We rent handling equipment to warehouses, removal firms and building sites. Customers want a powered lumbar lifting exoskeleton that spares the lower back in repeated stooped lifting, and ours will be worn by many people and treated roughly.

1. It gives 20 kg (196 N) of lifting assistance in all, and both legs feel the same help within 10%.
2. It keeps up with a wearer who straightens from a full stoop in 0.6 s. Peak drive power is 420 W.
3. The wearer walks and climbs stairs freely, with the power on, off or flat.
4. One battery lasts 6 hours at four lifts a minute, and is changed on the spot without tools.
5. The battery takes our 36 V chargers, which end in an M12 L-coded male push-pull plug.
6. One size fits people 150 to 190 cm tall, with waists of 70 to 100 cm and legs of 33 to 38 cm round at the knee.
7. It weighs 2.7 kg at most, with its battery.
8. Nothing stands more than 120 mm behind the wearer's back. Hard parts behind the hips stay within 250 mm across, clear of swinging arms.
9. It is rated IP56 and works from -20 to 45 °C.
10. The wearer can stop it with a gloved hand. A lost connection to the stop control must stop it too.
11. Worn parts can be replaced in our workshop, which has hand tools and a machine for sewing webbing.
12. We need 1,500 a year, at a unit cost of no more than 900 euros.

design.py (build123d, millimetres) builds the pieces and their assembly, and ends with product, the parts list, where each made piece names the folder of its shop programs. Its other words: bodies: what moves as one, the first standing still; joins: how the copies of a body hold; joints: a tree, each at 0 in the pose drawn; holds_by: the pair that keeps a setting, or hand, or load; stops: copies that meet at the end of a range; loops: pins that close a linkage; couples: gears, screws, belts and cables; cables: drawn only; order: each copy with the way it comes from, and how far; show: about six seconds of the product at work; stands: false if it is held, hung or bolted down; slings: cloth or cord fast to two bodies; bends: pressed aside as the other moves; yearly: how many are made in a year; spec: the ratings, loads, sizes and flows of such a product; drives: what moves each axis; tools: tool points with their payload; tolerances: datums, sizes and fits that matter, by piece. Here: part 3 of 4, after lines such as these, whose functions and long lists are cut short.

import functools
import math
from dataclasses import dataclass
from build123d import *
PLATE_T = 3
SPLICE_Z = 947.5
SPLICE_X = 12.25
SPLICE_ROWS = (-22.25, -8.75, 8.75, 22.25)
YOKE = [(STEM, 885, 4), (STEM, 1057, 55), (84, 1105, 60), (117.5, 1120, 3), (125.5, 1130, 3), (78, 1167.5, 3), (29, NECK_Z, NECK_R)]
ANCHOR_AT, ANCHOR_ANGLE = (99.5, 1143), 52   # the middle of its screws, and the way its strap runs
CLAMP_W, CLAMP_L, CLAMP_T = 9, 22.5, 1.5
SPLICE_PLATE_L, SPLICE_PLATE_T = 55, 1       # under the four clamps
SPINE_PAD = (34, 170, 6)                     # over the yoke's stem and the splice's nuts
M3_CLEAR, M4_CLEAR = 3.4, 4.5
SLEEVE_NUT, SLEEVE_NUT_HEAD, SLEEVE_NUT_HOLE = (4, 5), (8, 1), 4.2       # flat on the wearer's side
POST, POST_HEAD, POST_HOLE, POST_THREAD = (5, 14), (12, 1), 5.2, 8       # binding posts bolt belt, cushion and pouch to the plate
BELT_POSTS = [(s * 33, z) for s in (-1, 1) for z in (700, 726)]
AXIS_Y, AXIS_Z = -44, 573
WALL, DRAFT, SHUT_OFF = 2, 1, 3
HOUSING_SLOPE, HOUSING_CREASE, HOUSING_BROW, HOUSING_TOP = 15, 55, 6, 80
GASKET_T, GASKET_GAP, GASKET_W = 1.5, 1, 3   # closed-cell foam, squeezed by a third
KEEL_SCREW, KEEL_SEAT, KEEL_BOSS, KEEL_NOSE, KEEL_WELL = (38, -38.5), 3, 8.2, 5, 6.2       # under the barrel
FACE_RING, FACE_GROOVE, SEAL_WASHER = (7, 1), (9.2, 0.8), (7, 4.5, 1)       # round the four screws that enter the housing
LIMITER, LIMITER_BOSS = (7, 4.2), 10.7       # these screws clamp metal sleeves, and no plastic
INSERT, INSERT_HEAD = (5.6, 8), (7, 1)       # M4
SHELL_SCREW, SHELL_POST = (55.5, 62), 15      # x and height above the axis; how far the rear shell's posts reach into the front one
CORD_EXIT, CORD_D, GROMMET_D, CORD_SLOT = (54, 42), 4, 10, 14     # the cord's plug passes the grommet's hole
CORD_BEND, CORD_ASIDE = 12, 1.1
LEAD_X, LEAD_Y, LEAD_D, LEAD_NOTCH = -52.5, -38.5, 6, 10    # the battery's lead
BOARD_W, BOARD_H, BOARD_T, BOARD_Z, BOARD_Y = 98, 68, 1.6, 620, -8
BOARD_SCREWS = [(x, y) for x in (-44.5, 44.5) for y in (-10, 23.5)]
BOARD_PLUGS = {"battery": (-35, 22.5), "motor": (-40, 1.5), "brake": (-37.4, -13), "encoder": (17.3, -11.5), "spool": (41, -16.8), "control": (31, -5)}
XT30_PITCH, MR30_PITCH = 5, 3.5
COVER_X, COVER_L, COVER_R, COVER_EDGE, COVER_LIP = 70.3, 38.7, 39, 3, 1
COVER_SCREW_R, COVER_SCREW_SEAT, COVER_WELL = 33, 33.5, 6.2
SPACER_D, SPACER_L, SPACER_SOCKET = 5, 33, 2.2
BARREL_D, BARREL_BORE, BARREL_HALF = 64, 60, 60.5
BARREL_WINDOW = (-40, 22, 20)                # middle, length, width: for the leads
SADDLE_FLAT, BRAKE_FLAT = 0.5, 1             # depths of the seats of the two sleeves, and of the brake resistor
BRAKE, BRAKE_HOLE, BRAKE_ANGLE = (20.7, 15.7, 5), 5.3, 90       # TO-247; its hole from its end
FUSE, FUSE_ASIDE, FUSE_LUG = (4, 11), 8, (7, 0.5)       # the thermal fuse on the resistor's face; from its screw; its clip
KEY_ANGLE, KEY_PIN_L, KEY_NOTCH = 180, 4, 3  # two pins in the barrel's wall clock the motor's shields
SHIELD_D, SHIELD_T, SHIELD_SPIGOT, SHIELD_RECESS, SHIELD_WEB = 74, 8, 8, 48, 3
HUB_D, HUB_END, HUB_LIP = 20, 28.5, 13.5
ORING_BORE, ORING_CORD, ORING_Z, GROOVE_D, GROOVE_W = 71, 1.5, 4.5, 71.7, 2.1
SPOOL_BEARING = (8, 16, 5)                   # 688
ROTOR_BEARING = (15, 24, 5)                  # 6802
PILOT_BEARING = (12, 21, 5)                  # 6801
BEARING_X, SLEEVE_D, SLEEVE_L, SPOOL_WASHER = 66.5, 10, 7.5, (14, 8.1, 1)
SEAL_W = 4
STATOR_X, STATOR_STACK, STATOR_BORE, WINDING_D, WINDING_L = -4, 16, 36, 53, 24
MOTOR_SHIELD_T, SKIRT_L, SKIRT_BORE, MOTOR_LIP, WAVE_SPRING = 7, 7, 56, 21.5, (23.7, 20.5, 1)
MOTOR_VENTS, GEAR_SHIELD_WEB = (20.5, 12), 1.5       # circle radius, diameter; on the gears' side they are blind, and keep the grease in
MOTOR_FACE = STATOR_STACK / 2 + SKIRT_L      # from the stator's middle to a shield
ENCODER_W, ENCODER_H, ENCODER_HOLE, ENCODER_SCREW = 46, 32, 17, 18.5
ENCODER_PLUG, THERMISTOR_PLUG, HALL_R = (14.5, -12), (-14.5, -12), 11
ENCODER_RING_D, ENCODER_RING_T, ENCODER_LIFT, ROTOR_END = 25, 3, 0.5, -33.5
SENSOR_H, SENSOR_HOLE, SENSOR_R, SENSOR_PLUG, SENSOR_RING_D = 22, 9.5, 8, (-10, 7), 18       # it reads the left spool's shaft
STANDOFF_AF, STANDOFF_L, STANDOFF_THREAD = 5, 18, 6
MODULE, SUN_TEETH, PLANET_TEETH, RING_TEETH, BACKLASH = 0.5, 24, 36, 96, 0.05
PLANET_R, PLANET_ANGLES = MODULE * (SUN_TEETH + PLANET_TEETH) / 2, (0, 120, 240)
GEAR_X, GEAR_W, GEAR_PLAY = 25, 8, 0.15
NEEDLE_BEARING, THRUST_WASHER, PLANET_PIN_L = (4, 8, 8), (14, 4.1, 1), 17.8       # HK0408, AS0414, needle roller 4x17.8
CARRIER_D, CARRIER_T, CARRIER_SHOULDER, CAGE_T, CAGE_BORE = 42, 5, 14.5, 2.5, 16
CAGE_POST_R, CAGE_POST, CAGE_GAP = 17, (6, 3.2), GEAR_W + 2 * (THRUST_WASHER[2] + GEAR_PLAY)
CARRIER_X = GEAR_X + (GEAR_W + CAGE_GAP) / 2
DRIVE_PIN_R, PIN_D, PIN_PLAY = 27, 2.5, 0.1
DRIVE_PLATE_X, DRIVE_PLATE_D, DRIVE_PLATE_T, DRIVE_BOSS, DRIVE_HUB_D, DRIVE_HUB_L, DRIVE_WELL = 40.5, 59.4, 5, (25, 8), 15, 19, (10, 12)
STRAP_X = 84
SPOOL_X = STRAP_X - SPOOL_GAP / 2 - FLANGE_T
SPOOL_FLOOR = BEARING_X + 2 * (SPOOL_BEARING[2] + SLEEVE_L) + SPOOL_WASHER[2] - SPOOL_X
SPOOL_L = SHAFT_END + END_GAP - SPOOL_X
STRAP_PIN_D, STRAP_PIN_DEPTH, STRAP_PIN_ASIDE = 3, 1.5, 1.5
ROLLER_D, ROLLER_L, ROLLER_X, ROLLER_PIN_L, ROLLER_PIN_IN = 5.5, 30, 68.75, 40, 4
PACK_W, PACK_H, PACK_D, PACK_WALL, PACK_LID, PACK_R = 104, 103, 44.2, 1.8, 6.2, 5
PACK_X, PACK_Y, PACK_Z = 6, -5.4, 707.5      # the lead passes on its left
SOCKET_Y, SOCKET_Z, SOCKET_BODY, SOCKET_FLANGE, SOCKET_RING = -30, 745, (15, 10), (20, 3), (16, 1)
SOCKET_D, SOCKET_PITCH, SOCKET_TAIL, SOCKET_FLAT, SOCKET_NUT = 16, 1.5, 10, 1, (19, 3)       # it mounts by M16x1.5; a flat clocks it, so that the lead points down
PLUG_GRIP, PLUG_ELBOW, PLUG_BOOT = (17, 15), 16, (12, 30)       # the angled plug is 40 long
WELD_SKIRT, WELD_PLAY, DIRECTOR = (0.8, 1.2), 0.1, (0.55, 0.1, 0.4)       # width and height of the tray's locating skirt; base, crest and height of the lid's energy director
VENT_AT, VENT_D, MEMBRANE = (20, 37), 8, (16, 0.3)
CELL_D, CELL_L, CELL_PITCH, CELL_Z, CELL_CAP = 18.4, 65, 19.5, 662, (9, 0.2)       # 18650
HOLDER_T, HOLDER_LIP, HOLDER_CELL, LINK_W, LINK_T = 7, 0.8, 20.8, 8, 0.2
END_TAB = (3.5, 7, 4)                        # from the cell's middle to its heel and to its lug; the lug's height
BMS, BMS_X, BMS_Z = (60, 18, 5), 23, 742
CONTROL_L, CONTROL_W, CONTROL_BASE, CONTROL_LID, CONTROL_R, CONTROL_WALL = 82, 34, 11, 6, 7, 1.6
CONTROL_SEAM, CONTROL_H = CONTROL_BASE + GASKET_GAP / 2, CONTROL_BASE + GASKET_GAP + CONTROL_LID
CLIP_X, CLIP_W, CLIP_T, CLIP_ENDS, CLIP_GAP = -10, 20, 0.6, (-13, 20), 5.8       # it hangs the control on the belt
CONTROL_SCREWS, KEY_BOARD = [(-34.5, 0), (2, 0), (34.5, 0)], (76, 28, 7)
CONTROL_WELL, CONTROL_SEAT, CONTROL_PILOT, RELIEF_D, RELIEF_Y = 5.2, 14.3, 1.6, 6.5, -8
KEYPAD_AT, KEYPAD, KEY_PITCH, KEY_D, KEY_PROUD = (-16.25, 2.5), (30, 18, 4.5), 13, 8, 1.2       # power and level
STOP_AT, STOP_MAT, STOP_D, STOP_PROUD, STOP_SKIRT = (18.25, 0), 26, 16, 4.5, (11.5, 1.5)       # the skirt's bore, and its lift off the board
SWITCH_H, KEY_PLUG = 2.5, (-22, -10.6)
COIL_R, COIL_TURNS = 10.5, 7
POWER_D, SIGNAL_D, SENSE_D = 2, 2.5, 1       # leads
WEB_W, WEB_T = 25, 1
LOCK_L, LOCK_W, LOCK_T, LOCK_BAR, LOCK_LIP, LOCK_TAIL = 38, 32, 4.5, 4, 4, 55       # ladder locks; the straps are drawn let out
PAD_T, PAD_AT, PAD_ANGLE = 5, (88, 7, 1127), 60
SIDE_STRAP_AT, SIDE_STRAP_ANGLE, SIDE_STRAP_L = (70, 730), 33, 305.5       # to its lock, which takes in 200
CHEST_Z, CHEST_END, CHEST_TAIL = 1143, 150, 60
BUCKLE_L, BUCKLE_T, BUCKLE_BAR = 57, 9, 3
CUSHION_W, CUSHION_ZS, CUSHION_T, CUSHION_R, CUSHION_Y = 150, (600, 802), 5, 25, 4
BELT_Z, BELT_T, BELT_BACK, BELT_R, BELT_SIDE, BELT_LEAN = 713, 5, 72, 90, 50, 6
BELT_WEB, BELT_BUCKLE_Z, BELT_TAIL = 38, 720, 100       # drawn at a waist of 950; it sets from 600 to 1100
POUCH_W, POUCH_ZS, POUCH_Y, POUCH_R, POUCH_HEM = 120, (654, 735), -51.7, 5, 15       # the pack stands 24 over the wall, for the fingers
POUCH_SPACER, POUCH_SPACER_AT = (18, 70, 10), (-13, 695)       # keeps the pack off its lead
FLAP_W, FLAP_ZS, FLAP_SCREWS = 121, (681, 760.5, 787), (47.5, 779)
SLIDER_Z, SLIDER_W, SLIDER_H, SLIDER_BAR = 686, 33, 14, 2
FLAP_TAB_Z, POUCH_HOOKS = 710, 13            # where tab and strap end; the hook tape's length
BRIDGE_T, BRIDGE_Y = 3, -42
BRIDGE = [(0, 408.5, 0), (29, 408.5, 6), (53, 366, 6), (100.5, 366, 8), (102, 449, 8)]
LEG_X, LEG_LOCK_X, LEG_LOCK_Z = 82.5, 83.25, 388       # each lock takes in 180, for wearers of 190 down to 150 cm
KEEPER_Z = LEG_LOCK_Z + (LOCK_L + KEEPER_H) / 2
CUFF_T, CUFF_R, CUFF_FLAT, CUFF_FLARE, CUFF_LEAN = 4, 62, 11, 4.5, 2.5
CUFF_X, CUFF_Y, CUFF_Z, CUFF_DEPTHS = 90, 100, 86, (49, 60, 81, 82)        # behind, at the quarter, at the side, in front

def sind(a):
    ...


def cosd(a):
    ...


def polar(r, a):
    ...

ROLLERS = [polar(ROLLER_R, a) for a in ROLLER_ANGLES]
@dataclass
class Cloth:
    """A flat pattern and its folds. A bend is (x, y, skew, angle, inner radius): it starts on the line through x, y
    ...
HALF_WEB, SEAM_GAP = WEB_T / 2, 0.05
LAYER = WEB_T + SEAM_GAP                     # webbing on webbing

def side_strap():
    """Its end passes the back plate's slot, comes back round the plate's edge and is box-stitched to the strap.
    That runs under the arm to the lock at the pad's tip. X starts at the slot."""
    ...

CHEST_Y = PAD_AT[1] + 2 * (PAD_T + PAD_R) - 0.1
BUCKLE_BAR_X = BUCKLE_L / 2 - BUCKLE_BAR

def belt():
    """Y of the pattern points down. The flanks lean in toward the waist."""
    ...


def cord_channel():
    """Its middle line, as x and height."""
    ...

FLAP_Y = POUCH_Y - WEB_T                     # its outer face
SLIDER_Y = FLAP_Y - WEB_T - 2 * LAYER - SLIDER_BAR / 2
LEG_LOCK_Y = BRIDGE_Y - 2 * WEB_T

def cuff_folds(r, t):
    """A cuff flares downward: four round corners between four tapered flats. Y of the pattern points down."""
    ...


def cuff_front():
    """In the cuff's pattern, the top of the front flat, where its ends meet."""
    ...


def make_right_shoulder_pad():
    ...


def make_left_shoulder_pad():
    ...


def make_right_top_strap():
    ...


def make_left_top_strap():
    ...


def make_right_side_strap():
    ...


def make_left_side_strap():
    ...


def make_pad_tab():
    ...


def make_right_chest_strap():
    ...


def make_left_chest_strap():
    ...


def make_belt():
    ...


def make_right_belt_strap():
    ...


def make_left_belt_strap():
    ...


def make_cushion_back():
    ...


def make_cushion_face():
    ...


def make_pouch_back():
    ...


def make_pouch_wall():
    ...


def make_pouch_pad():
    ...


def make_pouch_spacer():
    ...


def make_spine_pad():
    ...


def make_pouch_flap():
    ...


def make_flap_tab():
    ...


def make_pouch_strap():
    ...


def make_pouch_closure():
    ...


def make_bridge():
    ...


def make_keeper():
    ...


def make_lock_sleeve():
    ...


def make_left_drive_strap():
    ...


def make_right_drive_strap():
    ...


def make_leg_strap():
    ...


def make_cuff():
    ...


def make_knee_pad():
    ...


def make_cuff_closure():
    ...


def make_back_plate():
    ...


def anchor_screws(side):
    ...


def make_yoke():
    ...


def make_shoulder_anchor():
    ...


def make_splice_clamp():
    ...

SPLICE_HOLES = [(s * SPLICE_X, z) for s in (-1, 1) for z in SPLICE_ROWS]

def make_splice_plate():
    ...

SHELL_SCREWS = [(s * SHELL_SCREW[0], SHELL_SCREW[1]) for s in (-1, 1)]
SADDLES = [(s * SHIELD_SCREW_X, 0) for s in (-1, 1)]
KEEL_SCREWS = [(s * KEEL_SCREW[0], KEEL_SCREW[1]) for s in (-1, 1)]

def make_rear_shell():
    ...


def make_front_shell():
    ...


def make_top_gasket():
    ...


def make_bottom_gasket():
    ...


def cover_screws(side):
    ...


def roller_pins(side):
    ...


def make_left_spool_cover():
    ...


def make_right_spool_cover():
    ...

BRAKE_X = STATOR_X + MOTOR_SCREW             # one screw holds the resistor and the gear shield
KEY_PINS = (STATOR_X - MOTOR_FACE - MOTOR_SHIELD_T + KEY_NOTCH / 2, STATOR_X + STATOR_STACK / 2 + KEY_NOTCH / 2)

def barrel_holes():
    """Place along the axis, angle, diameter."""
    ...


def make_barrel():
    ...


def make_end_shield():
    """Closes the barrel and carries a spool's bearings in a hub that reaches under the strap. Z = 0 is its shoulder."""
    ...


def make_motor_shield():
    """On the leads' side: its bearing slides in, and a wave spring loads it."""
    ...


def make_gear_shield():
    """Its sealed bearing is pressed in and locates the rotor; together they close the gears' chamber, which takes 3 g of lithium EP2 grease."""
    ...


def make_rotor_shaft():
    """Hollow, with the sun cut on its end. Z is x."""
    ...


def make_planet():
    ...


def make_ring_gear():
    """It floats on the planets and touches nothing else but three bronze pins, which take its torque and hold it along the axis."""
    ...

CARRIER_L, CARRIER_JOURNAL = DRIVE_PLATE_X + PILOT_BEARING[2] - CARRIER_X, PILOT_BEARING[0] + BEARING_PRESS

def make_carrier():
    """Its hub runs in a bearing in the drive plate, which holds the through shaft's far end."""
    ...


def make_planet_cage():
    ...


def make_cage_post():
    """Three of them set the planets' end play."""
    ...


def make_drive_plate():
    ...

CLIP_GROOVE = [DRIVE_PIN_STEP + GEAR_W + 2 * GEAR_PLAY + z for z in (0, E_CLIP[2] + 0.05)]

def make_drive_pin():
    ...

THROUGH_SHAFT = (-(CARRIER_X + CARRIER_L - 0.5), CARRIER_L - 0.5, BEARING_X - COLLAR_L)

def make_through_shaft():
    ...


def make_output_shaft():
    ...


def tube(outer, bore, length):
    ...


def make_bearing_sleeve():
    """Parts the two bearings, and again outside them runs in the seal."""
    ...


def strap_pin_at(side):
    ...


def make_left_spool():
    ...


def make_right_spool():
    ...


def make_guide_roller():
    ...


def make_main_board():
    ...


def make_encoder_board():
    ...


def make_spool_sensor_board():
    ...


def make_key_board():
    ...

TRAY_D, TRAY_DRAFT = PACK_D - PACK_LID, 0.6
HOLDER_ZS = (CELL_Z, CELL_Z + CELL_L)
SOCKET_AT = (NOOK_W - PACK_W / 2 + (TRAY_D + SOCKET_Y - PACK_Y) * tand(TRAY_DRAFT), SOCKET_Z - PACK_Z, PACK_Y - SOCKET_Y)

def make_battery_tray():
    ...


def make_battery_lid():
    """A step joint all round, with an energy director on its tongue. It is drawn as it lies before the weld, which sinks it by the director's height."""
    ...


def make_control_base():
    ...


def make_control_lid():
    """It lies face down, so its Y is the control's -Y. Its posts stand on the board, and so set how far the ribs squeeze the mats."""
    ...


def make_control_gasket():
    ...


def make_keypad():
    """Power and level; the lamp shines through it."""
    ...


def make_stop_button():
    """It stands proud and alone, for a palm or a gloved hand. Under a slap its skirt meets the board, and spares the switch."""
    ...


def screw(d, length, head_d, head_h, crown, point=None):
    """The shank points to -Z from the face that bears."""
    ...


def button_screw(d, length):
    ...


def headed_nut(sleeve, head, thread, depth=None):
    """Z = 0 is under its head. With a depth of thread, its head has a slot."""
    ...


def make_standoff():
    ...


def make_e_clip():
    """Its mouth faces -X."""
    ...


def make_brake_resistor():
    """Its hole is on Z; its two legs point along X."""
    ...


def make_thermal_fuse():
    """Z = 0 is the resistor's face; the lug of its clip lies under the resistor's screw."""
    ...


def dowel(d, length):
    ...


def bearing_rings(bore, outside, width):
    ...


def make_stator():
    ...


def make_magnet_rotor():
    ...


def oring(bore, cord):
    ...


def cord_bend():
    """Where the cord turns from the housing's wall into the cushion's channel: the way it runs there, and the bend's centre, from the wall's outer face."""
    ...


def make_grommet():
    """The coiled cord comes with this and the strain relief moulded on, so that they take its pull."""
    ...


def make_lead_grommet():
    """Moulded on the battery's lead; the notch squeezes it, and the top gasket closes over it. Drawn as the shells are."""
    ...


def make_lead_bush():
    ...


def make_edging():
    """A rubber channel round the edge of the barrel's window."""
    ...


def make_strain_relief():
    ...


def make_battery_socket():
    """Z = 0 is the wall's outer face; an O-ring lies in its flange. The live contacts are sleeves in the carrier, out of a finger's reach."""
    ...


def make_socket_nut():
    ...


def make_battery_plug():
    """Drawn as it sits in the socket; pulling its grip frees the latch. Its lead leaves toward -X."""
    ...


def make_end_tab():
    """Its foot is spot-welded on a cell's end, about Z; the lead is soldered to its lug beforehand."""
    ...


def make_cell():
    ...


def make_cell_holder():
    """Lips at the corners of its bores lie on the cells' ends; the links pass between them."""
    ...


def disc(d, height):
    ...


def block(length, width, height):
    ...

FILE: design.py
def buckle(web):
    """Side-release buckle, shut; each strap goes round the locking bar at its end."""
    width = web + 7
    with BuildPart() as part:
        with BuildSketch():
            RectangleRounded(BUCKLE_L, width, 3)
            with GridLocations(2 * (BUCKLE_BAR_X - 2), 0, 2, 1):
                Rectangle(4, web + 1, mode=Mode.SUBTRACT)
        extrude(amount=PLATE_T / 2, both=True)
        with BuildSketch():
            RectangleRounded(BUCKLE_L - 18, width, 3)
        extrude(amount=BUCKLE_T / 2, both=True)
        with GridLocations(0, width + 8, 1, 2):
            Cylinder(8, BUCKLE_T, mode=Mode.SUBTRACT)
        Box(BUCKLE_L - 22, width - 4, BUCKLE_T - 3, mode=Mode.SUBTRACT)
        with GridLocations(0, width - 5, 1, 2):         # the prongs
            Box(BUCKLE_L - 20, 4, BUCKLE_T - 4)
        Box(BUCKLE_L - 20, 4, BUCKLE_T - 4)
    return part.part


def make_ladder_lock():
    """A strap goes round each of its two middle bars, and back under the lip at its own end, which pinches it."""
    with BuildPart() as lock:
        with BuildSketch():
            RectangleRounded(LOCK_L, LOCK_W, 2)
            Rectangle(LOCK_L, WEB_W + 2, mode=Mode.SUBTRACT)
        extrude(amount=LOCK_T)
        with BuildSketch(Plane.XZ):
            for s in (-1, 1):
                with Locations((s * (LOCK_BAR + PLATE_T / 2), PLATE_T / 2)):
                    SlotCenterToCenter(PLATE_T, PLATE_T)
                with Locations((s * (LOCK_L - LOCK_LIP) / 2, (LOCK_T + WEB_T) / 2)):
                    RectangleRounded(LOCK_LIP, LOCK_T - WEB_T, 0.6)
        extrude(amount=WEB_W / 2 + 1, both=True)
    return lock.part


def make_belt_clip():
    """Z = 0 is the face that is stuck to the control; the belt lies below."""
    foot, top = CLIP_ENDS
    r, inner = CLIP_GAP / 2, -CLIP_T - CLIP_GAP
    with BuildPart() as clip:
        with BuildSketch(Plane.YZ):
            with BuildLine():
                Polyline((top, -CLIP_T), (foot, -CLIP_T), (foot, 0), (top, 0))
                RadiusArc((top, 0), (top, inner - CLIP_T), r + CLIP_T)
                Polyline((top, inner - CLIP_T), (foot, inner - CLIP_T), (foot - 3, inner - CLIP_T - 1.5), (foot - 3, inner - 1.5), (foot, inner), (top, inner))
                RadiusArc((top, inner), (top, -CLIP_T), -r)
            make_face()
        extrude(amount=CLIP_W / 2, both=True)
    return clip.part


def make_slider():
    """Z = 0 is the middle of its three bars."""
    with BuildPart() as slider:
        with BuildSketch():
            RectangleRounded(SLIDER_W, SLIDER_H + SLIDER_BAR, 2.5)
            Rectangle(WEB_W + 1, 2 * SLIDER_H, mode=Mode.SUBTRACT)
        extrude(amount=SLIDER_BAR / 2, both=True)
        with BuildSketch(Plane.YZ):
            with GridLocations(SLIDER_H / 2, 0, 3, 1):
                RectangleRounded(SLIDER_BAR, SLIDER_BAR, 0.9)
        extrude(amount=(WEB_W + 1) / 2, both=True)
    return slider.part


# ================================================================ places
SIDES = (-1, 1)                              # left, right


def on_axis(x, way=1):
    return Plane((x, AXIS_Y, AXIS_Z), x_dir=(0, 1, 0), z_dir=(way, 0, 0)).location


def outward(side, x):
    return on_axis(side * x, side)


def facing_back(x, y, z):
    return Plane((x, y, z), x_dir=(1, 0, 0), z_dir=(0, -1, 0)).location


def facing_front(x, y, z, angle=0, side=1):
    return Plane((side * x, y, z), x_dir=(side * cosd(angle), 0, sind(angle)), z_dir=(0, 1, 0)).location


def side_view(x, y, z):
    return Plane((x, y, z), x_dir=(0, 1, 0), z_dir=(0, 0, 1)).location


def on_barrel(x, angle, over=0):
    return on_axis(x) * Rot(0, 0, angle) * Pos(BARREL_D / 2 + over, 0) * Rot(0, 90, 0)


def side_lock_place(side):
    """Z points away from the wearer."""
    strap, turned = side_strap(), len(side_strap().bends) - 3
    place = facing_front(SIDE_STRAP_AT[0], -WEB_T, SIDE_STRAP_AT[1], SIDE_STRAP_ANGLE) * strap.frame(turned) * Pos(strap.bends[turned][0] + LOCK_BAR, 0)
    at, along, out = (Vector(side * v.X, v.Y, v.Z) for v in (place.position, Plane(place).x_dir, -Plane(place).z_dir))
    return Plane(at, x_dir=along, z_dir=out).location


def on_planet(angle, x):
    return on_axis(x) * Rot(0, 0, angle) * Pos(PLANET_R, 0)


def cuff_place(side):
    return Plane((side * CUFF_X, CUFF_Y, CUFF_Z), x_dir=(1, 0, 0), z_dir=(0, cosd(CUFF_FLARE), -sind(CUFF_FLARE))).location * Rot(0, 0, side * CUFF_LEAN)


def cuff_front_place(side):
    return cuff_place(side) * Cloth(CUFF_T, None, cuff_folds(CUFF_R, CUFF_T)[0]).frame(2) * cuff_front()


BELT_Y = CUSHION_Y + 2 * CUSHION_T
BELT_FRONT = BELT_Y + BELT_T + 2 * BELT_R + BELT_SIDE
BELT_PLACE = facing_front(0, BELT_Y, BELT_Z)


def control_place():
    along = belt().allowance(belt().bends[0]) + BELT_SIDE / 2 + 8 - CLIP_X
    return BELT_PLACE * belt().frame(1) * Pos(BELT_BACK, 0) * Rot(0, 0, -BELT_LEAN) * Pos(along, 3, 0.1 - CLIP_T) * Rot(180, 0, 0)


CELL_Y = PACK_Y - PACK_WALL - 0.05 - (CELL_PITCH + HOLDER_CELL) / 2
CELLS = [(PACK_X + (k // 2 - 2) * CELL_PITCH, CELL_Y + (1 if k % 4 in (0, 3) else -1) * CELL_PITCH / 2) for k in range(10)]      # in series order
SHIELD_FACE = BARREL_HALF + SHIELD_T
BEARING_XS = (BEARING_X, BEARING_X + SPOOL_BEARING[2] + SLEEVE_L)
ENCODER_X = STATOR_X - MOTOR_FACE - MOTOR_SHIELD_T - ENCODER_LIFT
SENSOR_X = ENCODER_X - BOARD_T - STANDOFF_L
CAGE_X = CARRIER_X - CAGE_GAP - CAGE_T
END_SEATS = [outward(-1, SPOOL_X + SPOOL_L), on_axis(CARRIER_X + CARRIER_L), outward(1, SPOOL_X + SPOOL_L), on_axis(DRIVE_PLATE_X + DRIVE_WELL[1], -1)]
BARREL_SCREWS = [(x, a) for x, a, d in barrel_holes() if d == M3_CLEAR and a != BRAKE_ANGLE]
DRIVE_PINS = [on_axis(DRIVE_PLATE_X + DRIVE_PLATE_T, -1) * Rot(0, 0, a + 60) * Pos(DRIVE_PIN_R, 0) for a in PLANET_ANGLES]
CELL_PLACES = [Pos(x, y, CELL_Z + CELL_L * (1 - k % 2)) * Rot(180 * (1 - k % 2), 0, 0) for k, (x, y) in enumerate(CELLS)]
TRAY_PLACE, LID_PLACE = facing_back(PACK_X, PACK_Y, PACK_Z), facing_front(PACK_X, PACK_Y - PACK_D - DIRECTOR[2], PACK_Z)
SOCKET_PLACE = TRAY_PLACE * Plane(SOCKET_AT, x_dir=(0, 1, 0), z_dir=(-cosd(TRAY_DRAFT), 0, -sind(TRAY_DRAFT))).location
SHELL_SLEEVE_L, SADDLE_SLEEVE_L = -AXIS_Y - SHELL_POST - INSERT_HEAD[1], -AXIS_Y - BARREL_D / 2 + SADDLE_FLAT
WASHER_T = {2: 0.3, 3: 0.5, 4: 0.8}

if __name__ == "__main__":
    m3x6, m3x8, m3x12, m4x8, sleeve_nut = button_screw(3, 6), button_screw(3, 8), button_screw(3, 12), button_screw(4, 8), headed_nut(SLEEVE_NUT, SLEEVE_NUT_HEAD, 3, SLEEVE_NUT[1] + SLEEVE_NUT_HEAD[1])
    m3x10, m3x18, m4x25, m4x40, m2_5x6 = button_screw(3, 10), button_screw(3, 18), button_screw(4, 25), button_screw(4, 40), button_screw(2.5, 6)
    cover_screw, board_screw, control_screw = screw(3, 40, 5.5, 3, 0.9), screw(2.2, 6.5, 4.2, 1.8, 0.65, 1.76), screw(2.2, 13, 4.2, 1.8, 0.65, 1.76)
    insert, binding_post, lock = headed_nut(INSERT, INSERT_HEAD, 4), headed_nut(POST, POST_HEAD, 3, POST_THREAD), make_ladder_lock()
    shell_sleeve, saddle_sleeve = tube(*LIMITER, SHELL_SLEEVE_L), tube(*LIMITER, SADDLE_SLEEVE_L)
    pilot_inner, pilot_outer = bearing_rings(*PILOT_BEARING)
    spool_inner, spool_outer = bearing_rings(*SPOOL_BEARING)
    rotor_inner, rotor_outer = bearing_rings(*ROTOR_BEARING)
    anchor, clamp, tab, leg, stop = make_shoulder_anchor(), make_splice_clamp(), make_pad_tab(), make_leg_strap(), make_keeper()
    band, knee, closure, lock_cover = make_cuff(), make_knee_pad(), make_cuff_closure(), make_lock_sleeve()
    end_shield, planet, sleeve, roller, cage_post = make_end_shield(), make_planet(), make_bearing_sleeve(), make_guide_roller(), make_cage_post()
    key_pin, standoff, e_clip, thrust_washer, spool_washer = dowel(PIN_D, KEY_PIN_L), make_standoff(), make_e_clip(), tube(*THRUST_WASHER), tube(*SPOOL_WASHER)

    needle, planet_pin, drive_pin = tube(NEEDLE_BEARING[1], NEEDLE_BEARING[0] + 0.04, NEEDLE_BEARING[2]), dowel(NEEDLE_BEARING[0], PLANET_PIN_L), make_drive_pin()
    roller_pin, strap_pin, seal = dowel(PIN_D, ROLLER_PIN_L), dowel(STRAP_PIN_D, 30), tube(SPOOL_BEARING[1] + 0.2, SLEEVE_D, SEAL_W)
    shield_ring, face_ring, seal_washer = oring(GROOVE_D, ORING_CORD), oring(*FACE_RING), tube(*SEAL_WASHER)
    keel_screw, board_washer, control_washer = screw(2.9, 13, 5.5, 2.4, 0.65, 2.32), tube(6, 2.7, ENCODER_LIFT), tube(5, 2.2, WASHER_T[2])
    end_washer, m3_washer, spacer = tube(9, 4.3, WASHER_T[4]), tube(7, 3.2, WASHER_T[3]), tube(SPACER_D, 3.2, SPACER_L)
    cell, holder, link, end_tab = make_cell(), make_cell_holder(), block(CELL_PITCH + 7, LINK_W, LINK_T), make_end_tab()
    control, insulator = control_place(), tube(CELL_D - 0.8, CELL_CAP[0] + 0.4, CELL_CAP[1])

    assembly = Compound(children=[
        facing_back(0, PLATE_T, AXIS_Z) * make_back_plate(),  # Back plate-1
        facing_back(0, 2 * PLATE_T, SPLICE_Z) * make_yoke(),  # Yoke-1
        facing_back(0, 0, SPLICE_Z) * make_splice_plate(),  # Splice plate-1
        *[facing_back(s * SPLICE_X, -SPLICE_PLATE_T, SPLICE_Z + k * sum(SPLICE_ROWS[2:]) / 2) * clamp for s in SIDES for k in SIDES],  # Splice clamp
        *[facing_back(x, -SPLICE_PLATE_T - CLAMP_T, SPLICE_Z + z) * m3x8 for x, z in SPLICE_HOLES],  # Splice screw
        *[facing_front(x, 2 * PLATE_T, SPLICE_Z + z) * sleeve_nut for x, z in SPLICE_HOLES],  # Splice nut
        facing_front(0, 2 * PLATE_T, YOKE[0][1] + SPINE_PAD[1] / 2) * make_spine_pad(),  # Spine pad-1
        *[facing_front(ANCHOR_AT[0], 0, ANCHOR_AT[1], ANCHOR_ANGLE, s) * anchor for s in SIDES],  # Shoulder anchor
        *[facing_back(x, 0, z) * m3x6 for s in SIDES for x, z in anchor_screws(s)],  # Anchor screw
        *[facing_front(x, 2 * PLATE_T, z) * sleeve_nut for s in SIDES for x, z in anchor_screws(s)],  # Anchor nut

        facing_front(*PAD_AT, PAD_ANGLE, -1) * make_left_shoulder_pad(),  # Left shoulder pad-1
        facing_front(*PAD_AT, PAD_ANGLE) * make_right_shoulder_pad(),  # Right shoulder pad-1
        facing_front(ANCHOR_AT[0], 0, ANCHOR_AT[1], ANCHOR_ANGLE, -1) * make_left_top_strap(),  # Left top strap-1
        facing_front(ANCHOR_AT[0], 0, ANCHOR_AT[1], ANCHOR_ANGLE) * make_right_top_strap(),  # Right top strap-1
        facing_front(SIDE_STRAP_AT[0], -WEB_T, SIDE_STRAP_AT[1], SIDE_STRAP_ANGLE, -1) * make_left_side_strap(),  # Left side strap-1
        facing_front(SIDE_STRAP_AT[0], -WEB_T, SIDE_STRAP_AT[1], SIDE_STRAP_ANGLE) * make_right_side_strap(),  # Right side strap-1
        *[side_lock_place(s) * lock for s in SIDES],  # Side strap lock
        *[side_lock_place(s) * tab for s in SIDES],  # Pad tab
        facing_front(0, CHEST_Y + WEB_T, CHEST_Z, 0, -1) * make_left_chest_strap(),  # Left chest strap-1
        facing_front(0, CHEST_Y + WEB_T, CHEST_Z) * make_right_chest_strap(),  # Right chest strap-1
        facing_front(0, CHEST_Y + WEB_T + PLATE_T / 2, CHEST_Z) * buckle(WEB_W),  # Chest buckle-1
        facing_back(0, BELT_Y - CUSHION_T, sum(CUSHION_ZS) / 2) * make_cushion_back(),  # Cushion back-1
        facing_back(0, BELT_Y, sum(CUSHION_ZS) / 2) * make_cushion_face(),  # Cushion face-1
        BELT_PLACE * make_belt(),  # Waist belt-1
        *[facing_front(x, PLATE_T + POST[1], z) * binding_post for x, z in BELT_POSTS],  # Binding post
        *[facing_back(x, -WEB_T, z) * m3_washer for x, z in BELT_POSTS],  # Belt washer
        *[facing_back(x, -WEB_T - WASHER_T[3], z) * m3x10 for x, z in BELT_POSTS],  # Belt screw
        facing_front(0, BELT_FRONT, BELT_BUCKLE_Z, 0, -1) * make_left_belt_strap(),  # Left belt strap-1
        facing_front(0, BELT_FRONT, BELT_BUCKLE_Z) * make_right_belt_strap(),  # Right belt strap-1
        facing_front(0, BELT_FRONT + PLATE_T / 2, BELT_BUCKLE_Z) * buckle(BELT_WEB),  # Belt buckle-1

        side_view(0, 0, POUCH_ZS[0]) * make_pouch_back(),  # Pouch back-1
        facing_front(0, 0, (sum(POUCH_ZS) + WEB_T) / 2) * make_pouch_wall(),  # Pouch wall-1
        facing_back(0, -WEB_T, PACK_Z) * make_pouch_pad(),  # Pouch pad-1
        Plane.YZ.offset(WEB_T - POUCH_W / 2).location * Pos(*POUCH_SPACER_AT) * make_pouch_spacer(),  # Pouch spacer-1
        side_view(0, 0, POUCH_ZS[0]) * make_pouch_flap(),  # Pouch flap-1
        side_view(0, 0, POUCH_ZS[0]) * make_pouch_strap(),  # Pouch strap-1
        facing_back(0, FLAP_Y - 2 * LAYER - SEAM_GAP, FLAP_TAB_Z) * Rot(0, 0, -90) * make_pouch_closure(),  # Pouch closure-1
        side_view(0, 0, POUCH_ZS[0]) * make_flap_tab(),  # Flap tab-1
        facing_back(0, SLIDER_Y, SLIDER_Z) * make_slider(),  # Strap slider-1
        *[facing_back(s * FLAP_SCREWS[0], -2 * WEB_T, FLAP_SCREWS[1]) * m3_washer for s in SIDES],  # Flap washer
        *[facing_back(s * FLAP_SCREWS[0], -2 * WEB_T - WASHER_T[3], FLAP_SCREWS[1]) * m3x6 for s in SIDES],  # Flap screw
        *[facing_front(s * FLAP_SCREWS[0], PLATE_T, FLAP_SCREWS[1]) * sleeve_nut for s in SIDES],  # Flap nut

        TRAY_PLACE * make_battery_tray(),  # Battery tray-1
        LID_PLACE * make_battery_lid(),  # Battery lid-1
        LID_PLACE * Pos(VENT_AT[0], -VENT_AT[1]) * disc(*MEMBRANE),  # Vent membrane-1
        *[Pos(PACK_X, CELL_Y, z) * Rot(180 * k, 0, 0) * holder for k, z in enumerate(HOLDER_ZS)],  # Cell holder
        *[at * cell for at in CELL_PLACES],  # Cell
        *[at * Pos(0, 0, CELL_L - CELL_CAP[1]) * insulator for at in CELL_PLACES],  # Cell insulator
        *[Pos((a[0] + b[0]) / 2, (a[1] + b[1]) / 2, CELL_Z + CELL_L if k % 2 else CELL_Z - LINK_T) * Rot(0, 0, 0 if k % 2 else 90) * link for k, (a, b) in enumerate(zip(CELLS, CELLS[1:]))],  # Cell link
        *[Pos(*CELLS[k], CELL_Z + CELL_L) * Rot(0, 0, 180 * k) * end_tab for k in (0, -1)],  # End tab
        facing_back(BMS_X, PACK_Y - PACK_WALL, BMS_Z) * block(*BMS),  # Battery protection board-1
        SOCKET_PLACE * make_battery_socket(),  # Battery socket-1
        SOCKET_PLACE * Pos(0, 0, FACE_GROOVE[1] / 2) * oring(*SOCKET_RING),  # Socket O-ring-1
        SOCKET_PLACE * Pos(0, 0, -PACK_WALL - SOCKET_NUT[1]) * make_socket_nut(),  # Socket nut-1
        SOCKET_PLACE * make_battery_plug(),  # Battery plug-1
        facing_back(0, AXIS_Y, AXIS_Z) * make_lead_grommet(),  # Lead grommet-1

        facing_back(0, AXIS_Y, AXIS_Z) * make_front_shell(),  # Front shell-1
        facing_back(0, AXIS_Y, AXIS_Z) * make_rear_shell(),  # Rear shell-1
        facing_back(0, AXIS_Y + GASKET_GAP / 2, AXIS_Z) * make_top_gasket(),  # Top gasket-1
        facing_back(0, AXIS_Y + GASKET_GAP / 2, AXIS_Z) * make_bottom_gasket(),  # Bottom gasket-1
        *[facing_front(x, AXIS_Y + SHELL_POST, AXIS_Z + z) * insert for x, z in SHELL_SCREWS],  # Shell insert
        *[facing_back(x, 0, AXIS_Z + z) * shell_sleeve for x, z in SHELL_SCREWS],  # Shell sleeve
        *[facing_back(x, 0, AXIS_Z + z) * saddle_sleeve for x, z in SADDLES],  # Winch sleeve
        *[facing_front(x, AXIS_Y + KEEL_SEAT, AXIS_Z + z) * keel_screw for x, z in KEEL_SCREWS],  # Keel screw
        *[facing_front(x, -FACE_GROOVE[1] / 2, AXIS_Z + z) * face_ring for x, z in SHELL_SCREWS + SADDLES],  # Screw O-ring
        *[facing_front(x, PLATE_T, AXIS_Z + z) * seal_washer for x, z in SHELL_SCREWS + SADDLES],  # Sealing washer
        *[facing_front(x, PLATE_T + SEAL_WASHER[2], AXIS_Z + z) * m4x40 for x, z in SHELL_SCREWS],  # Shell screw
        *[facing_front(x, PLATE_T + SEAL_WASHER[2], AXIS_Z + z) * m4x25 for x, z in SADDLES],  # Winch screw
        facing_back(CORD_EXIT[0], 0, AXIS_Z + CORD_EXIT[1]) * make_grommet(),  # Grommet-1
        facing_back(0, BOARD_Y, BOARD_Z) * make_main_board(),  # Main board-1
        *[facing_back(x, BOARD_Y - BOARD_T, BOARD_Z + z) * board_screw for x, z in BOARD_SCREWS],  # Board screw

        on_axis(0) * make_barrel(),  # Barrel-1
        on_axis(0) * make_edging(),  # Edge grommet-1
        *[on_barrel(x, a) * m3x8 for x, a in BARREL_SCREWS],  # Barrel screw with thread lock
        *[on_barrel(x, KEY_ANGLE, -KEY_PIN_L) * key_pin for x in KEY_PINS],  # Key pin
        on_barrel(BRAKE_X, BRAKE_ANGLE, -BRAKE_FLAT) * make_brake_resistor(),  # Brake resistor-1
        on_barrel(BRAKE_X, BRAKE_ANGLE, BRAKE[2] - BRAKE_FLAT) * make_thermal_fuse(),  # Thermal fuse-1
        on_barrel(BRAKE_X, BRAKE_ANGLE, BRAKE[2] - BRAKE_FLAT + FUSE_LUG[1]) * m3x12,  # Resistor screw with thread lock-1
        on_axis(STATOR_X) * make_stator(),  # Motor stator-1
        on_axis(STATOR_X) * make_magnet_rotor(),  # Motor rotor-1
        on_axis(0) * make_rotor_shaft(),  # Rotor shaft-1
        on_axis(STATOR_X - MOTOR_FACE, -1) * make_motor_shield(),  # Motor shield-1
        on_axis(STATOR_X + MOTOR_FACE) * Rot(0, 0, BRAKE_ANGLE) * make_gear_shield(),  # Gear shield-1
        on_axis(STATOR_X - MOTOR_FACE - ROTOR_BEARING[2], -1) * tube(*WAVE_SPRING),  # Wave washer-1
        *[on_axis(STATOR_X + s * MOTOR_FACE, s) * rotor_inner for s in SIDES],  # Rotor bearing inner
        *[on_axis(STATOR_X + s * MOTOR_FACE, s) * rotor_outer for s in SIDES],  # Rotor bearing outer
        on_axis(STATOR_X - MOTOR_FACE, -1) * Pos(0, -MOTOR_VENTS[0]) * make_lead_bush(),  # Lead bush-1
        *[on_axis(ENCODER_X) * Pos(s * ENCODER_SCREW, 0) * board_washer for s in SIDES],  # Encoder washer
        on_axis(ENCODER_X, -1) * make_encoder_board(),  # Encoder board-1
        *[on_axis(ENCODER_X - BOARD_T, -1) * Pos(s * ENCODER_SCREW, 0) * standoff for s in SIDES],  # Standoff
        on_axis(SENSOR_X - BOARD_T) * make_spool_sensor_board(),  # Spool sensor board-1
        *[on_axis(SENSOR_X - BOARD_T, -1) * Pos(s * ENCODER_SCREW, 0) * m2_5x6 for s in SIDES],  # Sensor screw
        on_axis(-THROUGH_SHAFT[2]) * tube(SENSOR_RING_D, SPOOL_BEARING[0] + 0.02, ENCODER_RING_T),  # Spool sensor magnet-1
        on_axis(ROTOR_END) * tube(ENCODER_RING_D, ROTOR_BEARING[0] + 0.04, ENCODER_RING_T),  # Encoder magnet-1
        *[on_planet(a, GEAR_X) * Rot(0, 0, 180 / PLANET_TEETH) * planet for a in PLANET_ANGLES],  # Planet gear
        *[on_planet(a, GEAR_X) * needle for a in PLANET_ANGLES],  # Needle bearing
        *[on_planet(a, x) * thrust_washer for x in (CARRIER_X - THRUST_WASHER[2], CAGE_X + CAGE_T) for a in PLANET_ANGLES],  # Thrust washer
        *[on_planet(a, CARRIER_X + CARRIER_T - PLANET_PIN_L) * planet_pin for a in PLANET_ANGLES],  # Planet pin
        on_axis(CAGE_X) * make_planet_cage(),  # Planet cage-1
        *[on_axis(CAGE_X + CAGE_T) * Pos(*polar(CAGE_POST_R, a + 60)) * cage_post for a in PLANET_ANGLES],  # Cage post
        *[on_axis(CAGE_X, -1) * Pos(*polar(CAGE_POST_R, a + 60)) * m3x18 for a in PLANET_ANGLES],  # Cage screw with thread lock
        on_axis(CARRIER_X) * make_carrier(),  # Carrier-1
        on_axis(DRIVE_PLATE_X) * pilot_inner,  # Pilot bearing inner-1
        on_axis(DRIVE_PLATE_X) * pilot_outer,  # Pilot bearing outer-1
        on_axis(GEAR_X) * make_ring_gear(),  # Ring gear-1
        on_axis(DRIVE_PLATE_X) * make_drive_plate(),  # Drive plate-1
        *[at * drive_pin for at in DRIVE_PINS],  # Drive pin
        *[at * Pos(0, 0, CLIP_GROOVE[0] + 0.03) * e_clip for at in DRIVE_PINS],  # E-clip
        on_axis(0, -1) * make_through_shaft(),  # Through shaft-1
        on_axis(0) * make_output_shaft(),  # Output shaft-1
        *[at * end_washer for at in END_SEATS],  # End washer
        *[at * Pos(0, 0, WASHER_T[4]) * m4x8 for at in END_SEATS],  # End screw with thread lock
        *[outward(s, BARREL_HALF) * end_shield for s in SIDES],  # End shield
        *[outward(s, BARREL_HALF + ORING_Z) * shield_ring for s in SIDES],  # O-ring
        *[outward(s, x) * spool_inner for s in SIDES for x in BEARING_XS],  # Spool bearing inner
        *[outward(s, x) * spool_outer for s in SIDES for x in BEARING_XS],  # Spool bearing outer
        *[outward(s, x + SPOOL_BEARING[2]) * sleeve for s in SIDES for x in BEARING_XS],  # Bearing sleeve
        *[outward(s, SPOOL_X + SPOOL_FLOOR - SPOOL_WASHER[2]) * spool_washer for s in SIDES],  # Spool washer
        *[outward(s, BARREL_HALF + HUB_END - SEAL_W) * seal for s in SIDES],  # Shaft seal
        outward(-1, SPOOL_X) * make_left_spool(),  # Left spool-1
        outward(1, SPOOL_X) * make_right_spool(),  # Right spool-1
        *[outward(s, STRAP_X - 15) * Pos(*strap_pin_at(s)) * strap_pin for s in SIDES],  # Strap pin
        *[outward(s, SHIELD_FACE - ROLLER_PIN_IN) * Pos(*at) * roller_pin for s in SIDES for at in roller_pins(s)],  # Roller pin
        *[outward(s, ROLLER_X) * Pos(*at) * roller for s in SIDES for at in roller_pins(s)],  # Guide roller
        outward(-1, COVER_X) * make_left_spool_cover(),  # Left spool cover-1
        outward(1, COVER_X) * make_right_spool_cover(),  # Right spool cover-1
        *[outward(s, SHIELD_FACE) * Pos(*at) * spacer for s in SIDES for at in cover_screws(s)],  # Cover spacer
        *[outward(s, COVER_X + COVER_SCREW_SEAT) * Pos(*at) * cover_screw for s in SIDES for at in cover_screws(s)],  # Cover screw

        side_view(-STRAP_X, AXIS_Y, AXIS_Z) * make_left_drive_strap(),  # Left drive strap-1
        side_view(STRAP_X, AXIS_Y, AXIS_Z) * make_right_drive_strap(),  # Right drive strap-1
        facing_back(0, BRIDGE_Y + BRIDGE_T, KEEPER_Z) * make_bridge(),  # Bridge-1
        *[facing_back(s * STRAP_X, BRIDGE_Y, KEEPER_Z) * stop for s in SIDES],  # Strap keeper
        *[facing_back(s * LEG_LOCK_X, LEG_LOCK_Y, LEG_LOCK_Z) * Rot(0, 0, 90) * lock for s in SIDES],  # Leg strap lock
        *[facing_back(s * LEG_LOCK_X, BRIDGE_Y, LEG_LOCK_Z) * lock_cover for s in SIDES],  # Lock sleeve
        *[side_view(s * LEG_X, 0, 0) * leg for s in SIDES],  # Leg strap
        *[cuff_place(s) * band for s in SIDES],  # Leg cuff
        *[cuff_front_place(s) * Pos(0, 0, CUFF_T - 0.1) * knee for s in SIDES],  # Knee pad
        *[cuff_front_place(s) * Pos(0, 0, -WEB_T) * closure for s in SIDES],  # Cuff closure

        control * make_control_base(),  # Control base-1
        control * Pos(CLIP_X, 0) * make_belt_clip(),  # Belt clip-1
        control * Pos(0, 0, CONTROL_BASE) * make_control_gasket(),  # Control gasket-1
        control * Pos(0, 0, CONTROL_H) * Rot(180, 0, 0) * make_control_lid(),  # Control lid-1
        control * Pos(0, 0, KEY_BOARD[2]) * make_key_board(),  # Key board-1
        control * Pos(*KEYPAD_AT, KEY_BOARD[2] + BOARD_T) * make_keypad(),  # Keypad-1
        control * Pos(*STOP_AT, KEY_BOARD[2] + BOARD_T) * make_stop_button(),  # Stop button-1
        *[control * Pos(*at, CONTROL_SEAT) * control_washer for at in CONTROL_SCREWS],  # Control washer
        *[control * Pos(*at, CONTROL_SEAT + WASHER_T[2]) * control_screw for at in CONTROL_SCREWS],  # Control screw
        control * Pos(-CONTROL_L / 2, RELIEF_Y, CONTROL_SEAM) * Rot(0, 90, 0) * make_strain_relief(),  # Strain relief-1
    ])


# ================================================================ product
def copies(name, *numbers):
    return [f"{name}-{n}" for n in numbers]


def made(names, material, finish, **more):
    return {name: {"folder": name.lower().replace(" ", "_"), "material": material, "finish": finish, **more} for name in ([names] if isinstance(names, str) else names)}


def bought(name, what, **more):
    return {name: {"bought": what, **more}}


def thread(male, d, pitch, start, end):
    return {"male": male, "d": d, "pitch": pitch, "from": [0, 0, start], "to": [0, 0, end]}


def sleeve_nuts(name):
    return bought(name, "slotted sleeve nut M3, sleeve 4x5, flat head 8", material="stainless steel 304", finish="stainless steel", threads=[thread(False, 3, 0.5, -SLEEVE_NUT[1], SLEEVE_NUT_HEAD[1])])


def put(names, way, travel):
    return {"put": [names] if isinstance(names, str) else names, "from": [round(v, 4) for v in way], "travel": travel}


def threaded(name, how="threaded"):
    return {"put": [name], "in_place": how}


def hinge(name, on, moves, at, axis=(1, 0, 0), **more):
    return {"name": name, "type": "hinge", "on": on, "moves": moves, "at": list(at), "axis": list(axis), **more}


def axis_point(x, y=0, z=0):
    return [x, AXIS_Y + y, AXIS_Z + z]


LEFT, RIGHT, REAR, FRONT, UP, DOWN = (-1, 0, 0), (1, 0, 0), (0, -1, 0), (0, 1, 0), (0, 0, 1), (0, 0, -1)
HANDS = {-1: "Left", 1: "Right"}
CARBON, CLOTH, GREY, GUNMETAL = "#45464b plastic", "#4a4b4a fabric", "#66676a fabric", "#55575c paint"
ALUMINIUM, STEEL, GEAR_STEEL = "aluminium 6061-T6", "alloy steel 42CrMo4", "case-hardening steel 16MnCr5"
LAMINATE = "carbon fibre laminate"
MOTOR = "frameless brushless motor 60x16, 36 V 420 W, 0.70 N m rated, 1.0 N m peak, 4000 rpm"
LADDER_LOCK, LOCK_GREY = "double ladder lock buckle 25 mm, 900 N", "#4a4b4a plastic"
WINDING_R = {-1: 25.5, 1: 21.3}              # the webbing's mean radius; it is 1.4 more wound in and 1.4 less paid out
MM_PER_DEGREE = {s: math.radians(r) for s, r in WINDING_R.items()}
STRAP_PULL = 98                              # newtons in each: 20 kg of assistance
CONTROL_OUT, CONTROL_UP, SOCKET_OUT = tuple(Plane(control_place()).z_dir), tuple(Plane(control_place()).y_dir), Plane(SOCKET_PLACE).z_dir


def paid_out(left, right):
    """The joints' values for so much webbing out on each side."""
    return {"balance": left / MM_PER_DEGREE[-1], "winch": left / MM_PER_DEGREE[-1] + right / MM_PER_DEGREE[1]}


def held(face, *fits):
    """Tolerances of a turned piece: a point on the face where it seats, and its fits as (diameter, z, band). The others run true to the first."""
    features = [{"at": [0, -d / 2, z], "size": band, "ra": 0.8, **({"position": 0.03} if k else {})} for k, (d, z, band) in enumerate(fits)]
    return {"general": "ISO 2768-mK", "datums": [face, features[0]["at"]], "features": features}


def barrel_screws(first, last):
    return [put(f"Barrel screw with thread lock-{k + 1}", (0, *polar(1, BARREL_SCREWS[k][1])), 12) for k in range(first - 1, last)]


def shield_steps(side):
    n, out = (side + 3) // 2, (side, 0, 0)
    ring = lambda k: copies("Spool bearing inner", k) + copies("Spool bearing outer", k)
    return [{"put": [f"End shield-{n}"]}, put(ring(2 * n - 1), out, 30), put(f"Bearing sleeve-{2 * n - 1}", out, 25), put(ring(2 * n), out, 15), put(f"Shaft seal-{n}", out, 10),
            put(f"Bearing sleeve-{2 * n}", out, 10), threaded(f"O-ring-{n}", "opened")]


def spool_steps(side):
    """The strap comes with its eye sewn and its lock on. Sealant under the hard washer closes the way along the shaft."""
    n, out, hand = (side + 3) // 2, (side, 0, 0), HANDS[side]
    cover = {"group": f"cover {n}", "steps": [{"put": [f"{hand} spool cover-1"]}, put(copies("Cover spacer", 3 * n - 2, 3 * n - 1, 3 * n), (-side, 0, 0), 45)]}
    drum = {"group": f"spool {n}", "steps": [{"put": [f"{hand} spool-1"]}, put(f"Leg strap lock-{n}", REAR, 10), threaded(f"{hand} drive strap-1", "wound"), put(f"Strap pin-{n}", out, 35)]}
    return [cover, drum, put(f"Spool washer-{n}", out, 15), put(f"@spool {n}", out, 40), put(f"End washer-{2 * n - 1}", out, 10), put(f"End screw with thread lock-{2 * n - 1}", out, 15),
            put(copies("Roller pin", 2 * n - 1, 2 * n), out, 45), put(copies("Guide roller", 2 * n - 1, 2 * n), out, 40), put(f"@cover {n}", out, 50),
            put(copies("Cover screw", 3 * n - 2, 3 * n - 1, 3 * n), out, 50)]


def leg_steps(side):
    n = (side + 3) // 2
    return [{"group": f"cuff {n}", "steps": [{"put": [f"Leg cuff-{n}"]}, put(f"Knee pad-{n}", REAR, 40), threaded(f"Cuff closure-{n}", "opened")]},
            threaded(f"Leg strap-{n}"), threaded(f"Lock sleeve-{n}"), threaded(f"Strap keeper-{n}"), put(f"@cuff {n}", FRONT, 40)]


def point(at, way):
    return [[round(v, 2) for v in at], [round(v, 3) for v in way]]


def lead(d, colour, *points):
    return {"d": d, "finish": f"{colour} rubber", "through": [["frame", *point(*p)] for p in points]}


def coil_points():
    """The coiled cord lies along the belt's right quarter."""
    bend, length = belt().bends[0], belt().allowance(belt().bends[0])

    def at(turns):
        s, (down, out) = length * (0.14 + 0.68 * turns / COIL_TURNS), polar(COIL_R, 360 * turns + 90)
        return (BELT_PLACE * belt().curl(bend, s) * Pos(BELT_BACK, 0) * Rot(0, 0, -BELT_LEAN) * Pos(s, 12 + down, out - COIL_R - CORD_D / 2 - 0.5)).position

    return [(at(k / 4), (at(k / 4 + 0.01) - at(k / 4 - 0.01)).normalized()) for k in range(4 * COIL_TURNS - 1)]


def on_board(x, y, height):
    return (x, BOARD_Y - BOARD_T - height, BOARD_Z + y)

def pack_leads():
    """The tabs at both ends of the string and a fusible sense wire from each link go to the protection board; two leads go from there to the socket."""
    face, end, top, tail = PACK_Y - PACK_WALL - BMS[2], BMS_X - BMS[0] / 2, CELL_Z + CELL_L, PACK_X + SOCKET_AT[0] + SOCKET_TAIL
    (x0, y0), (x1, y1) = CELLS[0], CELLS[-1]
    lug, level = END_TAB[1], top + END_TAB[2] - POWER_D / 2
    leads = [lead(POWER_D, "black", ((x0 + lug, y0, level), RIGHT), ((end - 7, y0 - 3, level), (0.95, -0.2, 0.2)), ((end + 2, face, BMS_Z - 6), FRONT)),
             lead(POWER_D, "red", ((x1 - lug, y1, level), LEFT), ((x1 - lug - 7, y1 + 8, top + 7), FRONT), ((x1 - lug - 7, face, top + 8), FRONT))]
    for s, colour in ((1, "red"), (-1, "black")):
        z = SOCKET_Z + s * 2.5
        leads.append(lead(POWER_D, colour, ((tail, SOCKET_Y, z), RIGHT), ((tail + 7, SOCKET_Y + 7, z), FRONT), ((tail + 7, face, z), FRONT)))
    for k, ((xa, ya), (xb, yb)) in enumerate(zip(CELLS, CELLS[1:])):
        pad, x, y = (end + 10 + 5.5 * k, face, BMS_Z - 2.5 * (k % 2)), (xa + xb) / 2, (ya + yb) / 2
        if k % 2:
            points = [((x, y, top + LINK_T), UP)]
        else:
            way = 1 if k < 8 else -1
            points, x = [((x + way * v, y, CELL_Z - LINK_T - SENSE_D / 2), (way, 0, 0)) for v in (3, 6.1)], x + way * (CELL_PITCH - SENSE_D) / 2
            points += [((x, y, CELL_Z + 2.5), UP), ((x, y, top), UP)]
        under_nook = [((x + 4, y, top + 3.5), RIGHT), ((end, y, top + 4.5), RIGHT)] if x < tail else []
        leads.append(lead(SENSE_D, "white", *points, *under_nook, (pad, FRONT)))
    return leads


def battery_lead():
    """From the plug down the pack's left side and through its grommet; inside, its two cores go on to the main board."""
    foot, boot = AXIS_Z + HOUSING_TOP - WALL - 1.1, (SOCKET_PLACE * Pos(-PLUG_BOOT[1], 0, PACK_X + SOCKET_AT[0] - LEAD_X)).position
    leads = [lead(LEAD_D, "black", (boot, DOWN), ((LEAD_X, LEAD_Y, foot + 15), DOWN), ((LEAD_X, LEAD_Y, foot), DOWN))]
    for s, colour in ((1, "red"), (-1, "black")):
        (x, y, z), lane = on_board(BOARD_PLUGS["battery"][0] + s * XT30_PITCH / 2, BOARD_PLUGS["battery"][1], 10), LEAD_Y - s * 1.2
        leads.append(lead(POWER_D, colour, ((LEAD_X, lane, foot), DOWN), ((LEAD_X + foot - z, lane, z), RIGHT), ((x, lane + 8, z), FRONT), ((x, y, z), FRONT)))
    return leads


def winch_leads():
    """From the motor's windings, the brake resistor with its thermal fuse and the two sensor boards to their plugs on the main board."""
    winding, level, leads = STATOR_X - WINDING_L / 2, AXIS_Z + MOTOR_VENTS[0] + 1.5, []
    for k, colour in ((-1, "blue"), (0, "yellow"), (1, "red")):      # through a vent in the motor's shield and the barrel's window
        (x, y, z), lane = on_board(BOARD_PLUGS["motor"][0], BOARD_PLUGS["motor"][1] + k * MR30_PITCH, 10), AXIS_Y - k * (POWER_D + 0.2)
        leads.append(lead(POWER_D, colour, ((winding, lane, level), LEFT), ((x + 12, lane, level), LEFT), ((x, lane, level + 12), UP), ((x, lane + 10, z), FRONT), ((x, y, z), FRONT)))
    face, (y, z) = ENCODER_X - BOARD_T - 1, (THERMISTOR_PLUG[0], -THERMISTOR_PLUG[1])       # the winding's thermistor, by the same vent
    leads.append(lead(SENSE_D, "white", ((winding, AXIS_Y, level - 3.5), LEFT), ((face, AXIS_Y, level - 3.5), LEFT), (axis_point(face - 6, y / 2, z + 4), (0, -0.9, -0.4)), (axis_point(face, y, z), RIGHT)))
    x, top = BRAKE_X + BRAKE_HOLE - BRAKE[0] - 4, BARREL_D / 2 - BRAKE_FLAT + BRAKE[2]       # the tips of the resistor's legs, and its face
    legs, fuse = ([Vector(axis_point(along, s * half, z)) for s in SIDES] for along, half, z in ((x, 5, top - BRAKE[2] / 2), (BRAKE_X - FUSE_ASIDE, FUSE[1] / 2, top + (FUSE[0] + FUSE_LUG[1]) / 2)))
    for s, start in ((1, [(legs[1], LEFT)]), (-1, [(fuse[1], FRONT), (fuse[1] + Vector(-8, 8), LEFT)])):
        x, y, z = on_board(BOARD_PLUGS["brake"][0], BOARD_PLUGS["brake"][1] - s * XT30_PITCH / 2, 10)
        leads.append(lead(POWER_D, "brown", *start, ((x + 10, AXIS_Y + 14 - s, z), (-0.9, 0.4, 0)), ((x, y, z), FRONT)))
    leads.append(lead(SENSE_D, "brown", (fuse[0], REAR), ((fuse[0] + legs[0]) / 2 + Vector(0.5, -6), (-0.9, 0, -0.4)), (legs[0] + Vector(1, 0), FRONT)))       # the fuse's own wire, sleeved and crimped
    starts = {"encoder": [(axis_point(face, ENCODER_PLUG[0], -ENCODER_PLUG[1]), LEFT), (axis_point(face - 6.5, ENCODER_PLUG[0] - 2, 3 - ENCODER_PLUG[1]), (-0.6, -0.45, 0.65))],
              "spool": [(axis_point(SENSOR_X + 1, *SENSOR_PLUG), RIGHT), (axis_point(SENSOR_X + 9, SENSOR_PLUG[0] + 1, SENSOR_PLUG[1] + 9), UP)]}
    for s, (name, start) in zip((1, -1), starts.items()):       # they pass over the fuse
        (x, y, z), lane, rise, top = on_board(*BOARD_PLUGS[name], 1), AXIS_Y + s * 6, BARREL_WINDOW[0] + 3, AXIS_Z + BARREL_D / 2 + 13
        leads.append(lead(SIGNAL_D, "black", *start, ((rise, lane, top - 16), UP), ((rise + 14, lane, top), RIGHT), ((x - 14, lane, top), RIGHT), ((x, lane + 14, (top + z) / 2), (0, 0.9, -0.4)), ((x, y, z), FRONT)))
    return leads


def control_cord():
    """From the main board through the grommet, along the cushion's channel and the coil to the key board."""
    (x, y, z), channel, deep = on_board(*BOARD_PLUGS["control"], 1), cord_channel(), CUSHION_Y + CUSHION_T / 2
    (way, centre), box = cord_bend(), Plane(control_place())
    x1, z1 = CORD_EXIT[0] - way.X * CORD_ASIDE, AXIS_Z + CORD_EXIT[1] - way.Y * CORD_ASIDE
    r = (x1 - x) / 2
    buried = [(((channel @ t).X, deep, (channel @ t).Y), ((channel % t).X, 0, (channel % t).Y)) for t in ((CORD_BEND - CORD_ASIDE) / channel.length, 0.3, 0.5, 0.72, 0.92)]
    inside = [(box.from_local_coords(p), box.x_dir) for p in ((-CONTROL_L / 2 - 6, RELIEF_Y, CONTROL_SEAM), (-CONTROL_L / 2 + 2, RELIEF_Y, CONTROL_SEAM), (KEY_PLUG[0] - 4, KEY_PLUG[1], CONTROL_BASE))]
    return lead(CORD_D, "black", ((x, y, z), REAR), ((x, y - 6, z), REAR), ((x + r, y - 6 - r, z), RIGHT), ((x1, y - 6, z1), FRONT), ((x1, -centre.Z, z1), FRONT), *buried, *coil_points(), *inside)


def strap_line(side):
    """The line in which a drive strap pulls, from its roller over the bridge's edge to its lock."""
    (y, z), x, down, body = ROLLERS[0], side * STRAP_X, BRIDGE_Y - 1.5 * WEB_T, f"{HANDS[side].lower()} strap"
    start, edge = Vector(axis_point(x, side * (y - ROLLER_D / 2 - HALF_WEB), z)), Vector(x, down, BRIDGE[-1][1] + 3)
    way = (edge - start).normalized()
    return [["frame", *point(start, way)], [body, *point(edge, way)], [body, *point((x, down, BRIDGE[-1][1]), DOWN)], [body, *point((x, down, LEG_LOCK_Z + LOCK_BAR), DOWN)]]


product = {
    "name": "Powered lumbar lifting exoskeleton",
    "yearly": 1500,
    "pieces": {
        **made("Back plate", LAMINATE, CARBON), **made("Yoke", LAMINATE, CARBON), **made("Shoulder anchor", LAMINATE, CARBON),
        **made("Splice plate", "aluminium 5052-H32", "#45464b paint"), **made("Splice clamp", "aluminium 5052-H32", "black paint"),
        **made(("Left shoulder pad", "Right shoulder pad", "Waist belt", "Bridge", "Leg cuff"), "fabric", CLOTH),
        **made(("Cushion back", "Cushion face"), "foam", CLOTH), **made("Knee pad", "foam", GREY), **made(("Pouch pad", "Pouch spacer", "Spine pad"), "foam", CLOTH),
        **made(("Left top strap", "Right top strap", "Left side strap", "Right side strap", "Left chest strap", "Right chest strap", "Left belt strap", "Right belt strap",
                "Pad tab", "Pouch back", "Pouch wall", "Pouch flap", "Flap tab", "Pouch strap", "Pouch closure", "Left drive strap", "Right drive strap", "Leg strap", "Strap keeper", "Lock sleeve", "Cuff closure"), "fabric", CLOTH, flexible=True),
        **made("Front shell", "PA6-GF30", GUNMETAL), **made("Rear shell", "PA6-GF30", GUNMETAL),
        **made("Left spool cover", "PC-ABS", GUNMETAL), **made("Right spool cover", "PC-ABS", GUNMETAL),
        **made(("Battery tray", "Battery lid"), "PC-ABS V0", "black plastic"),
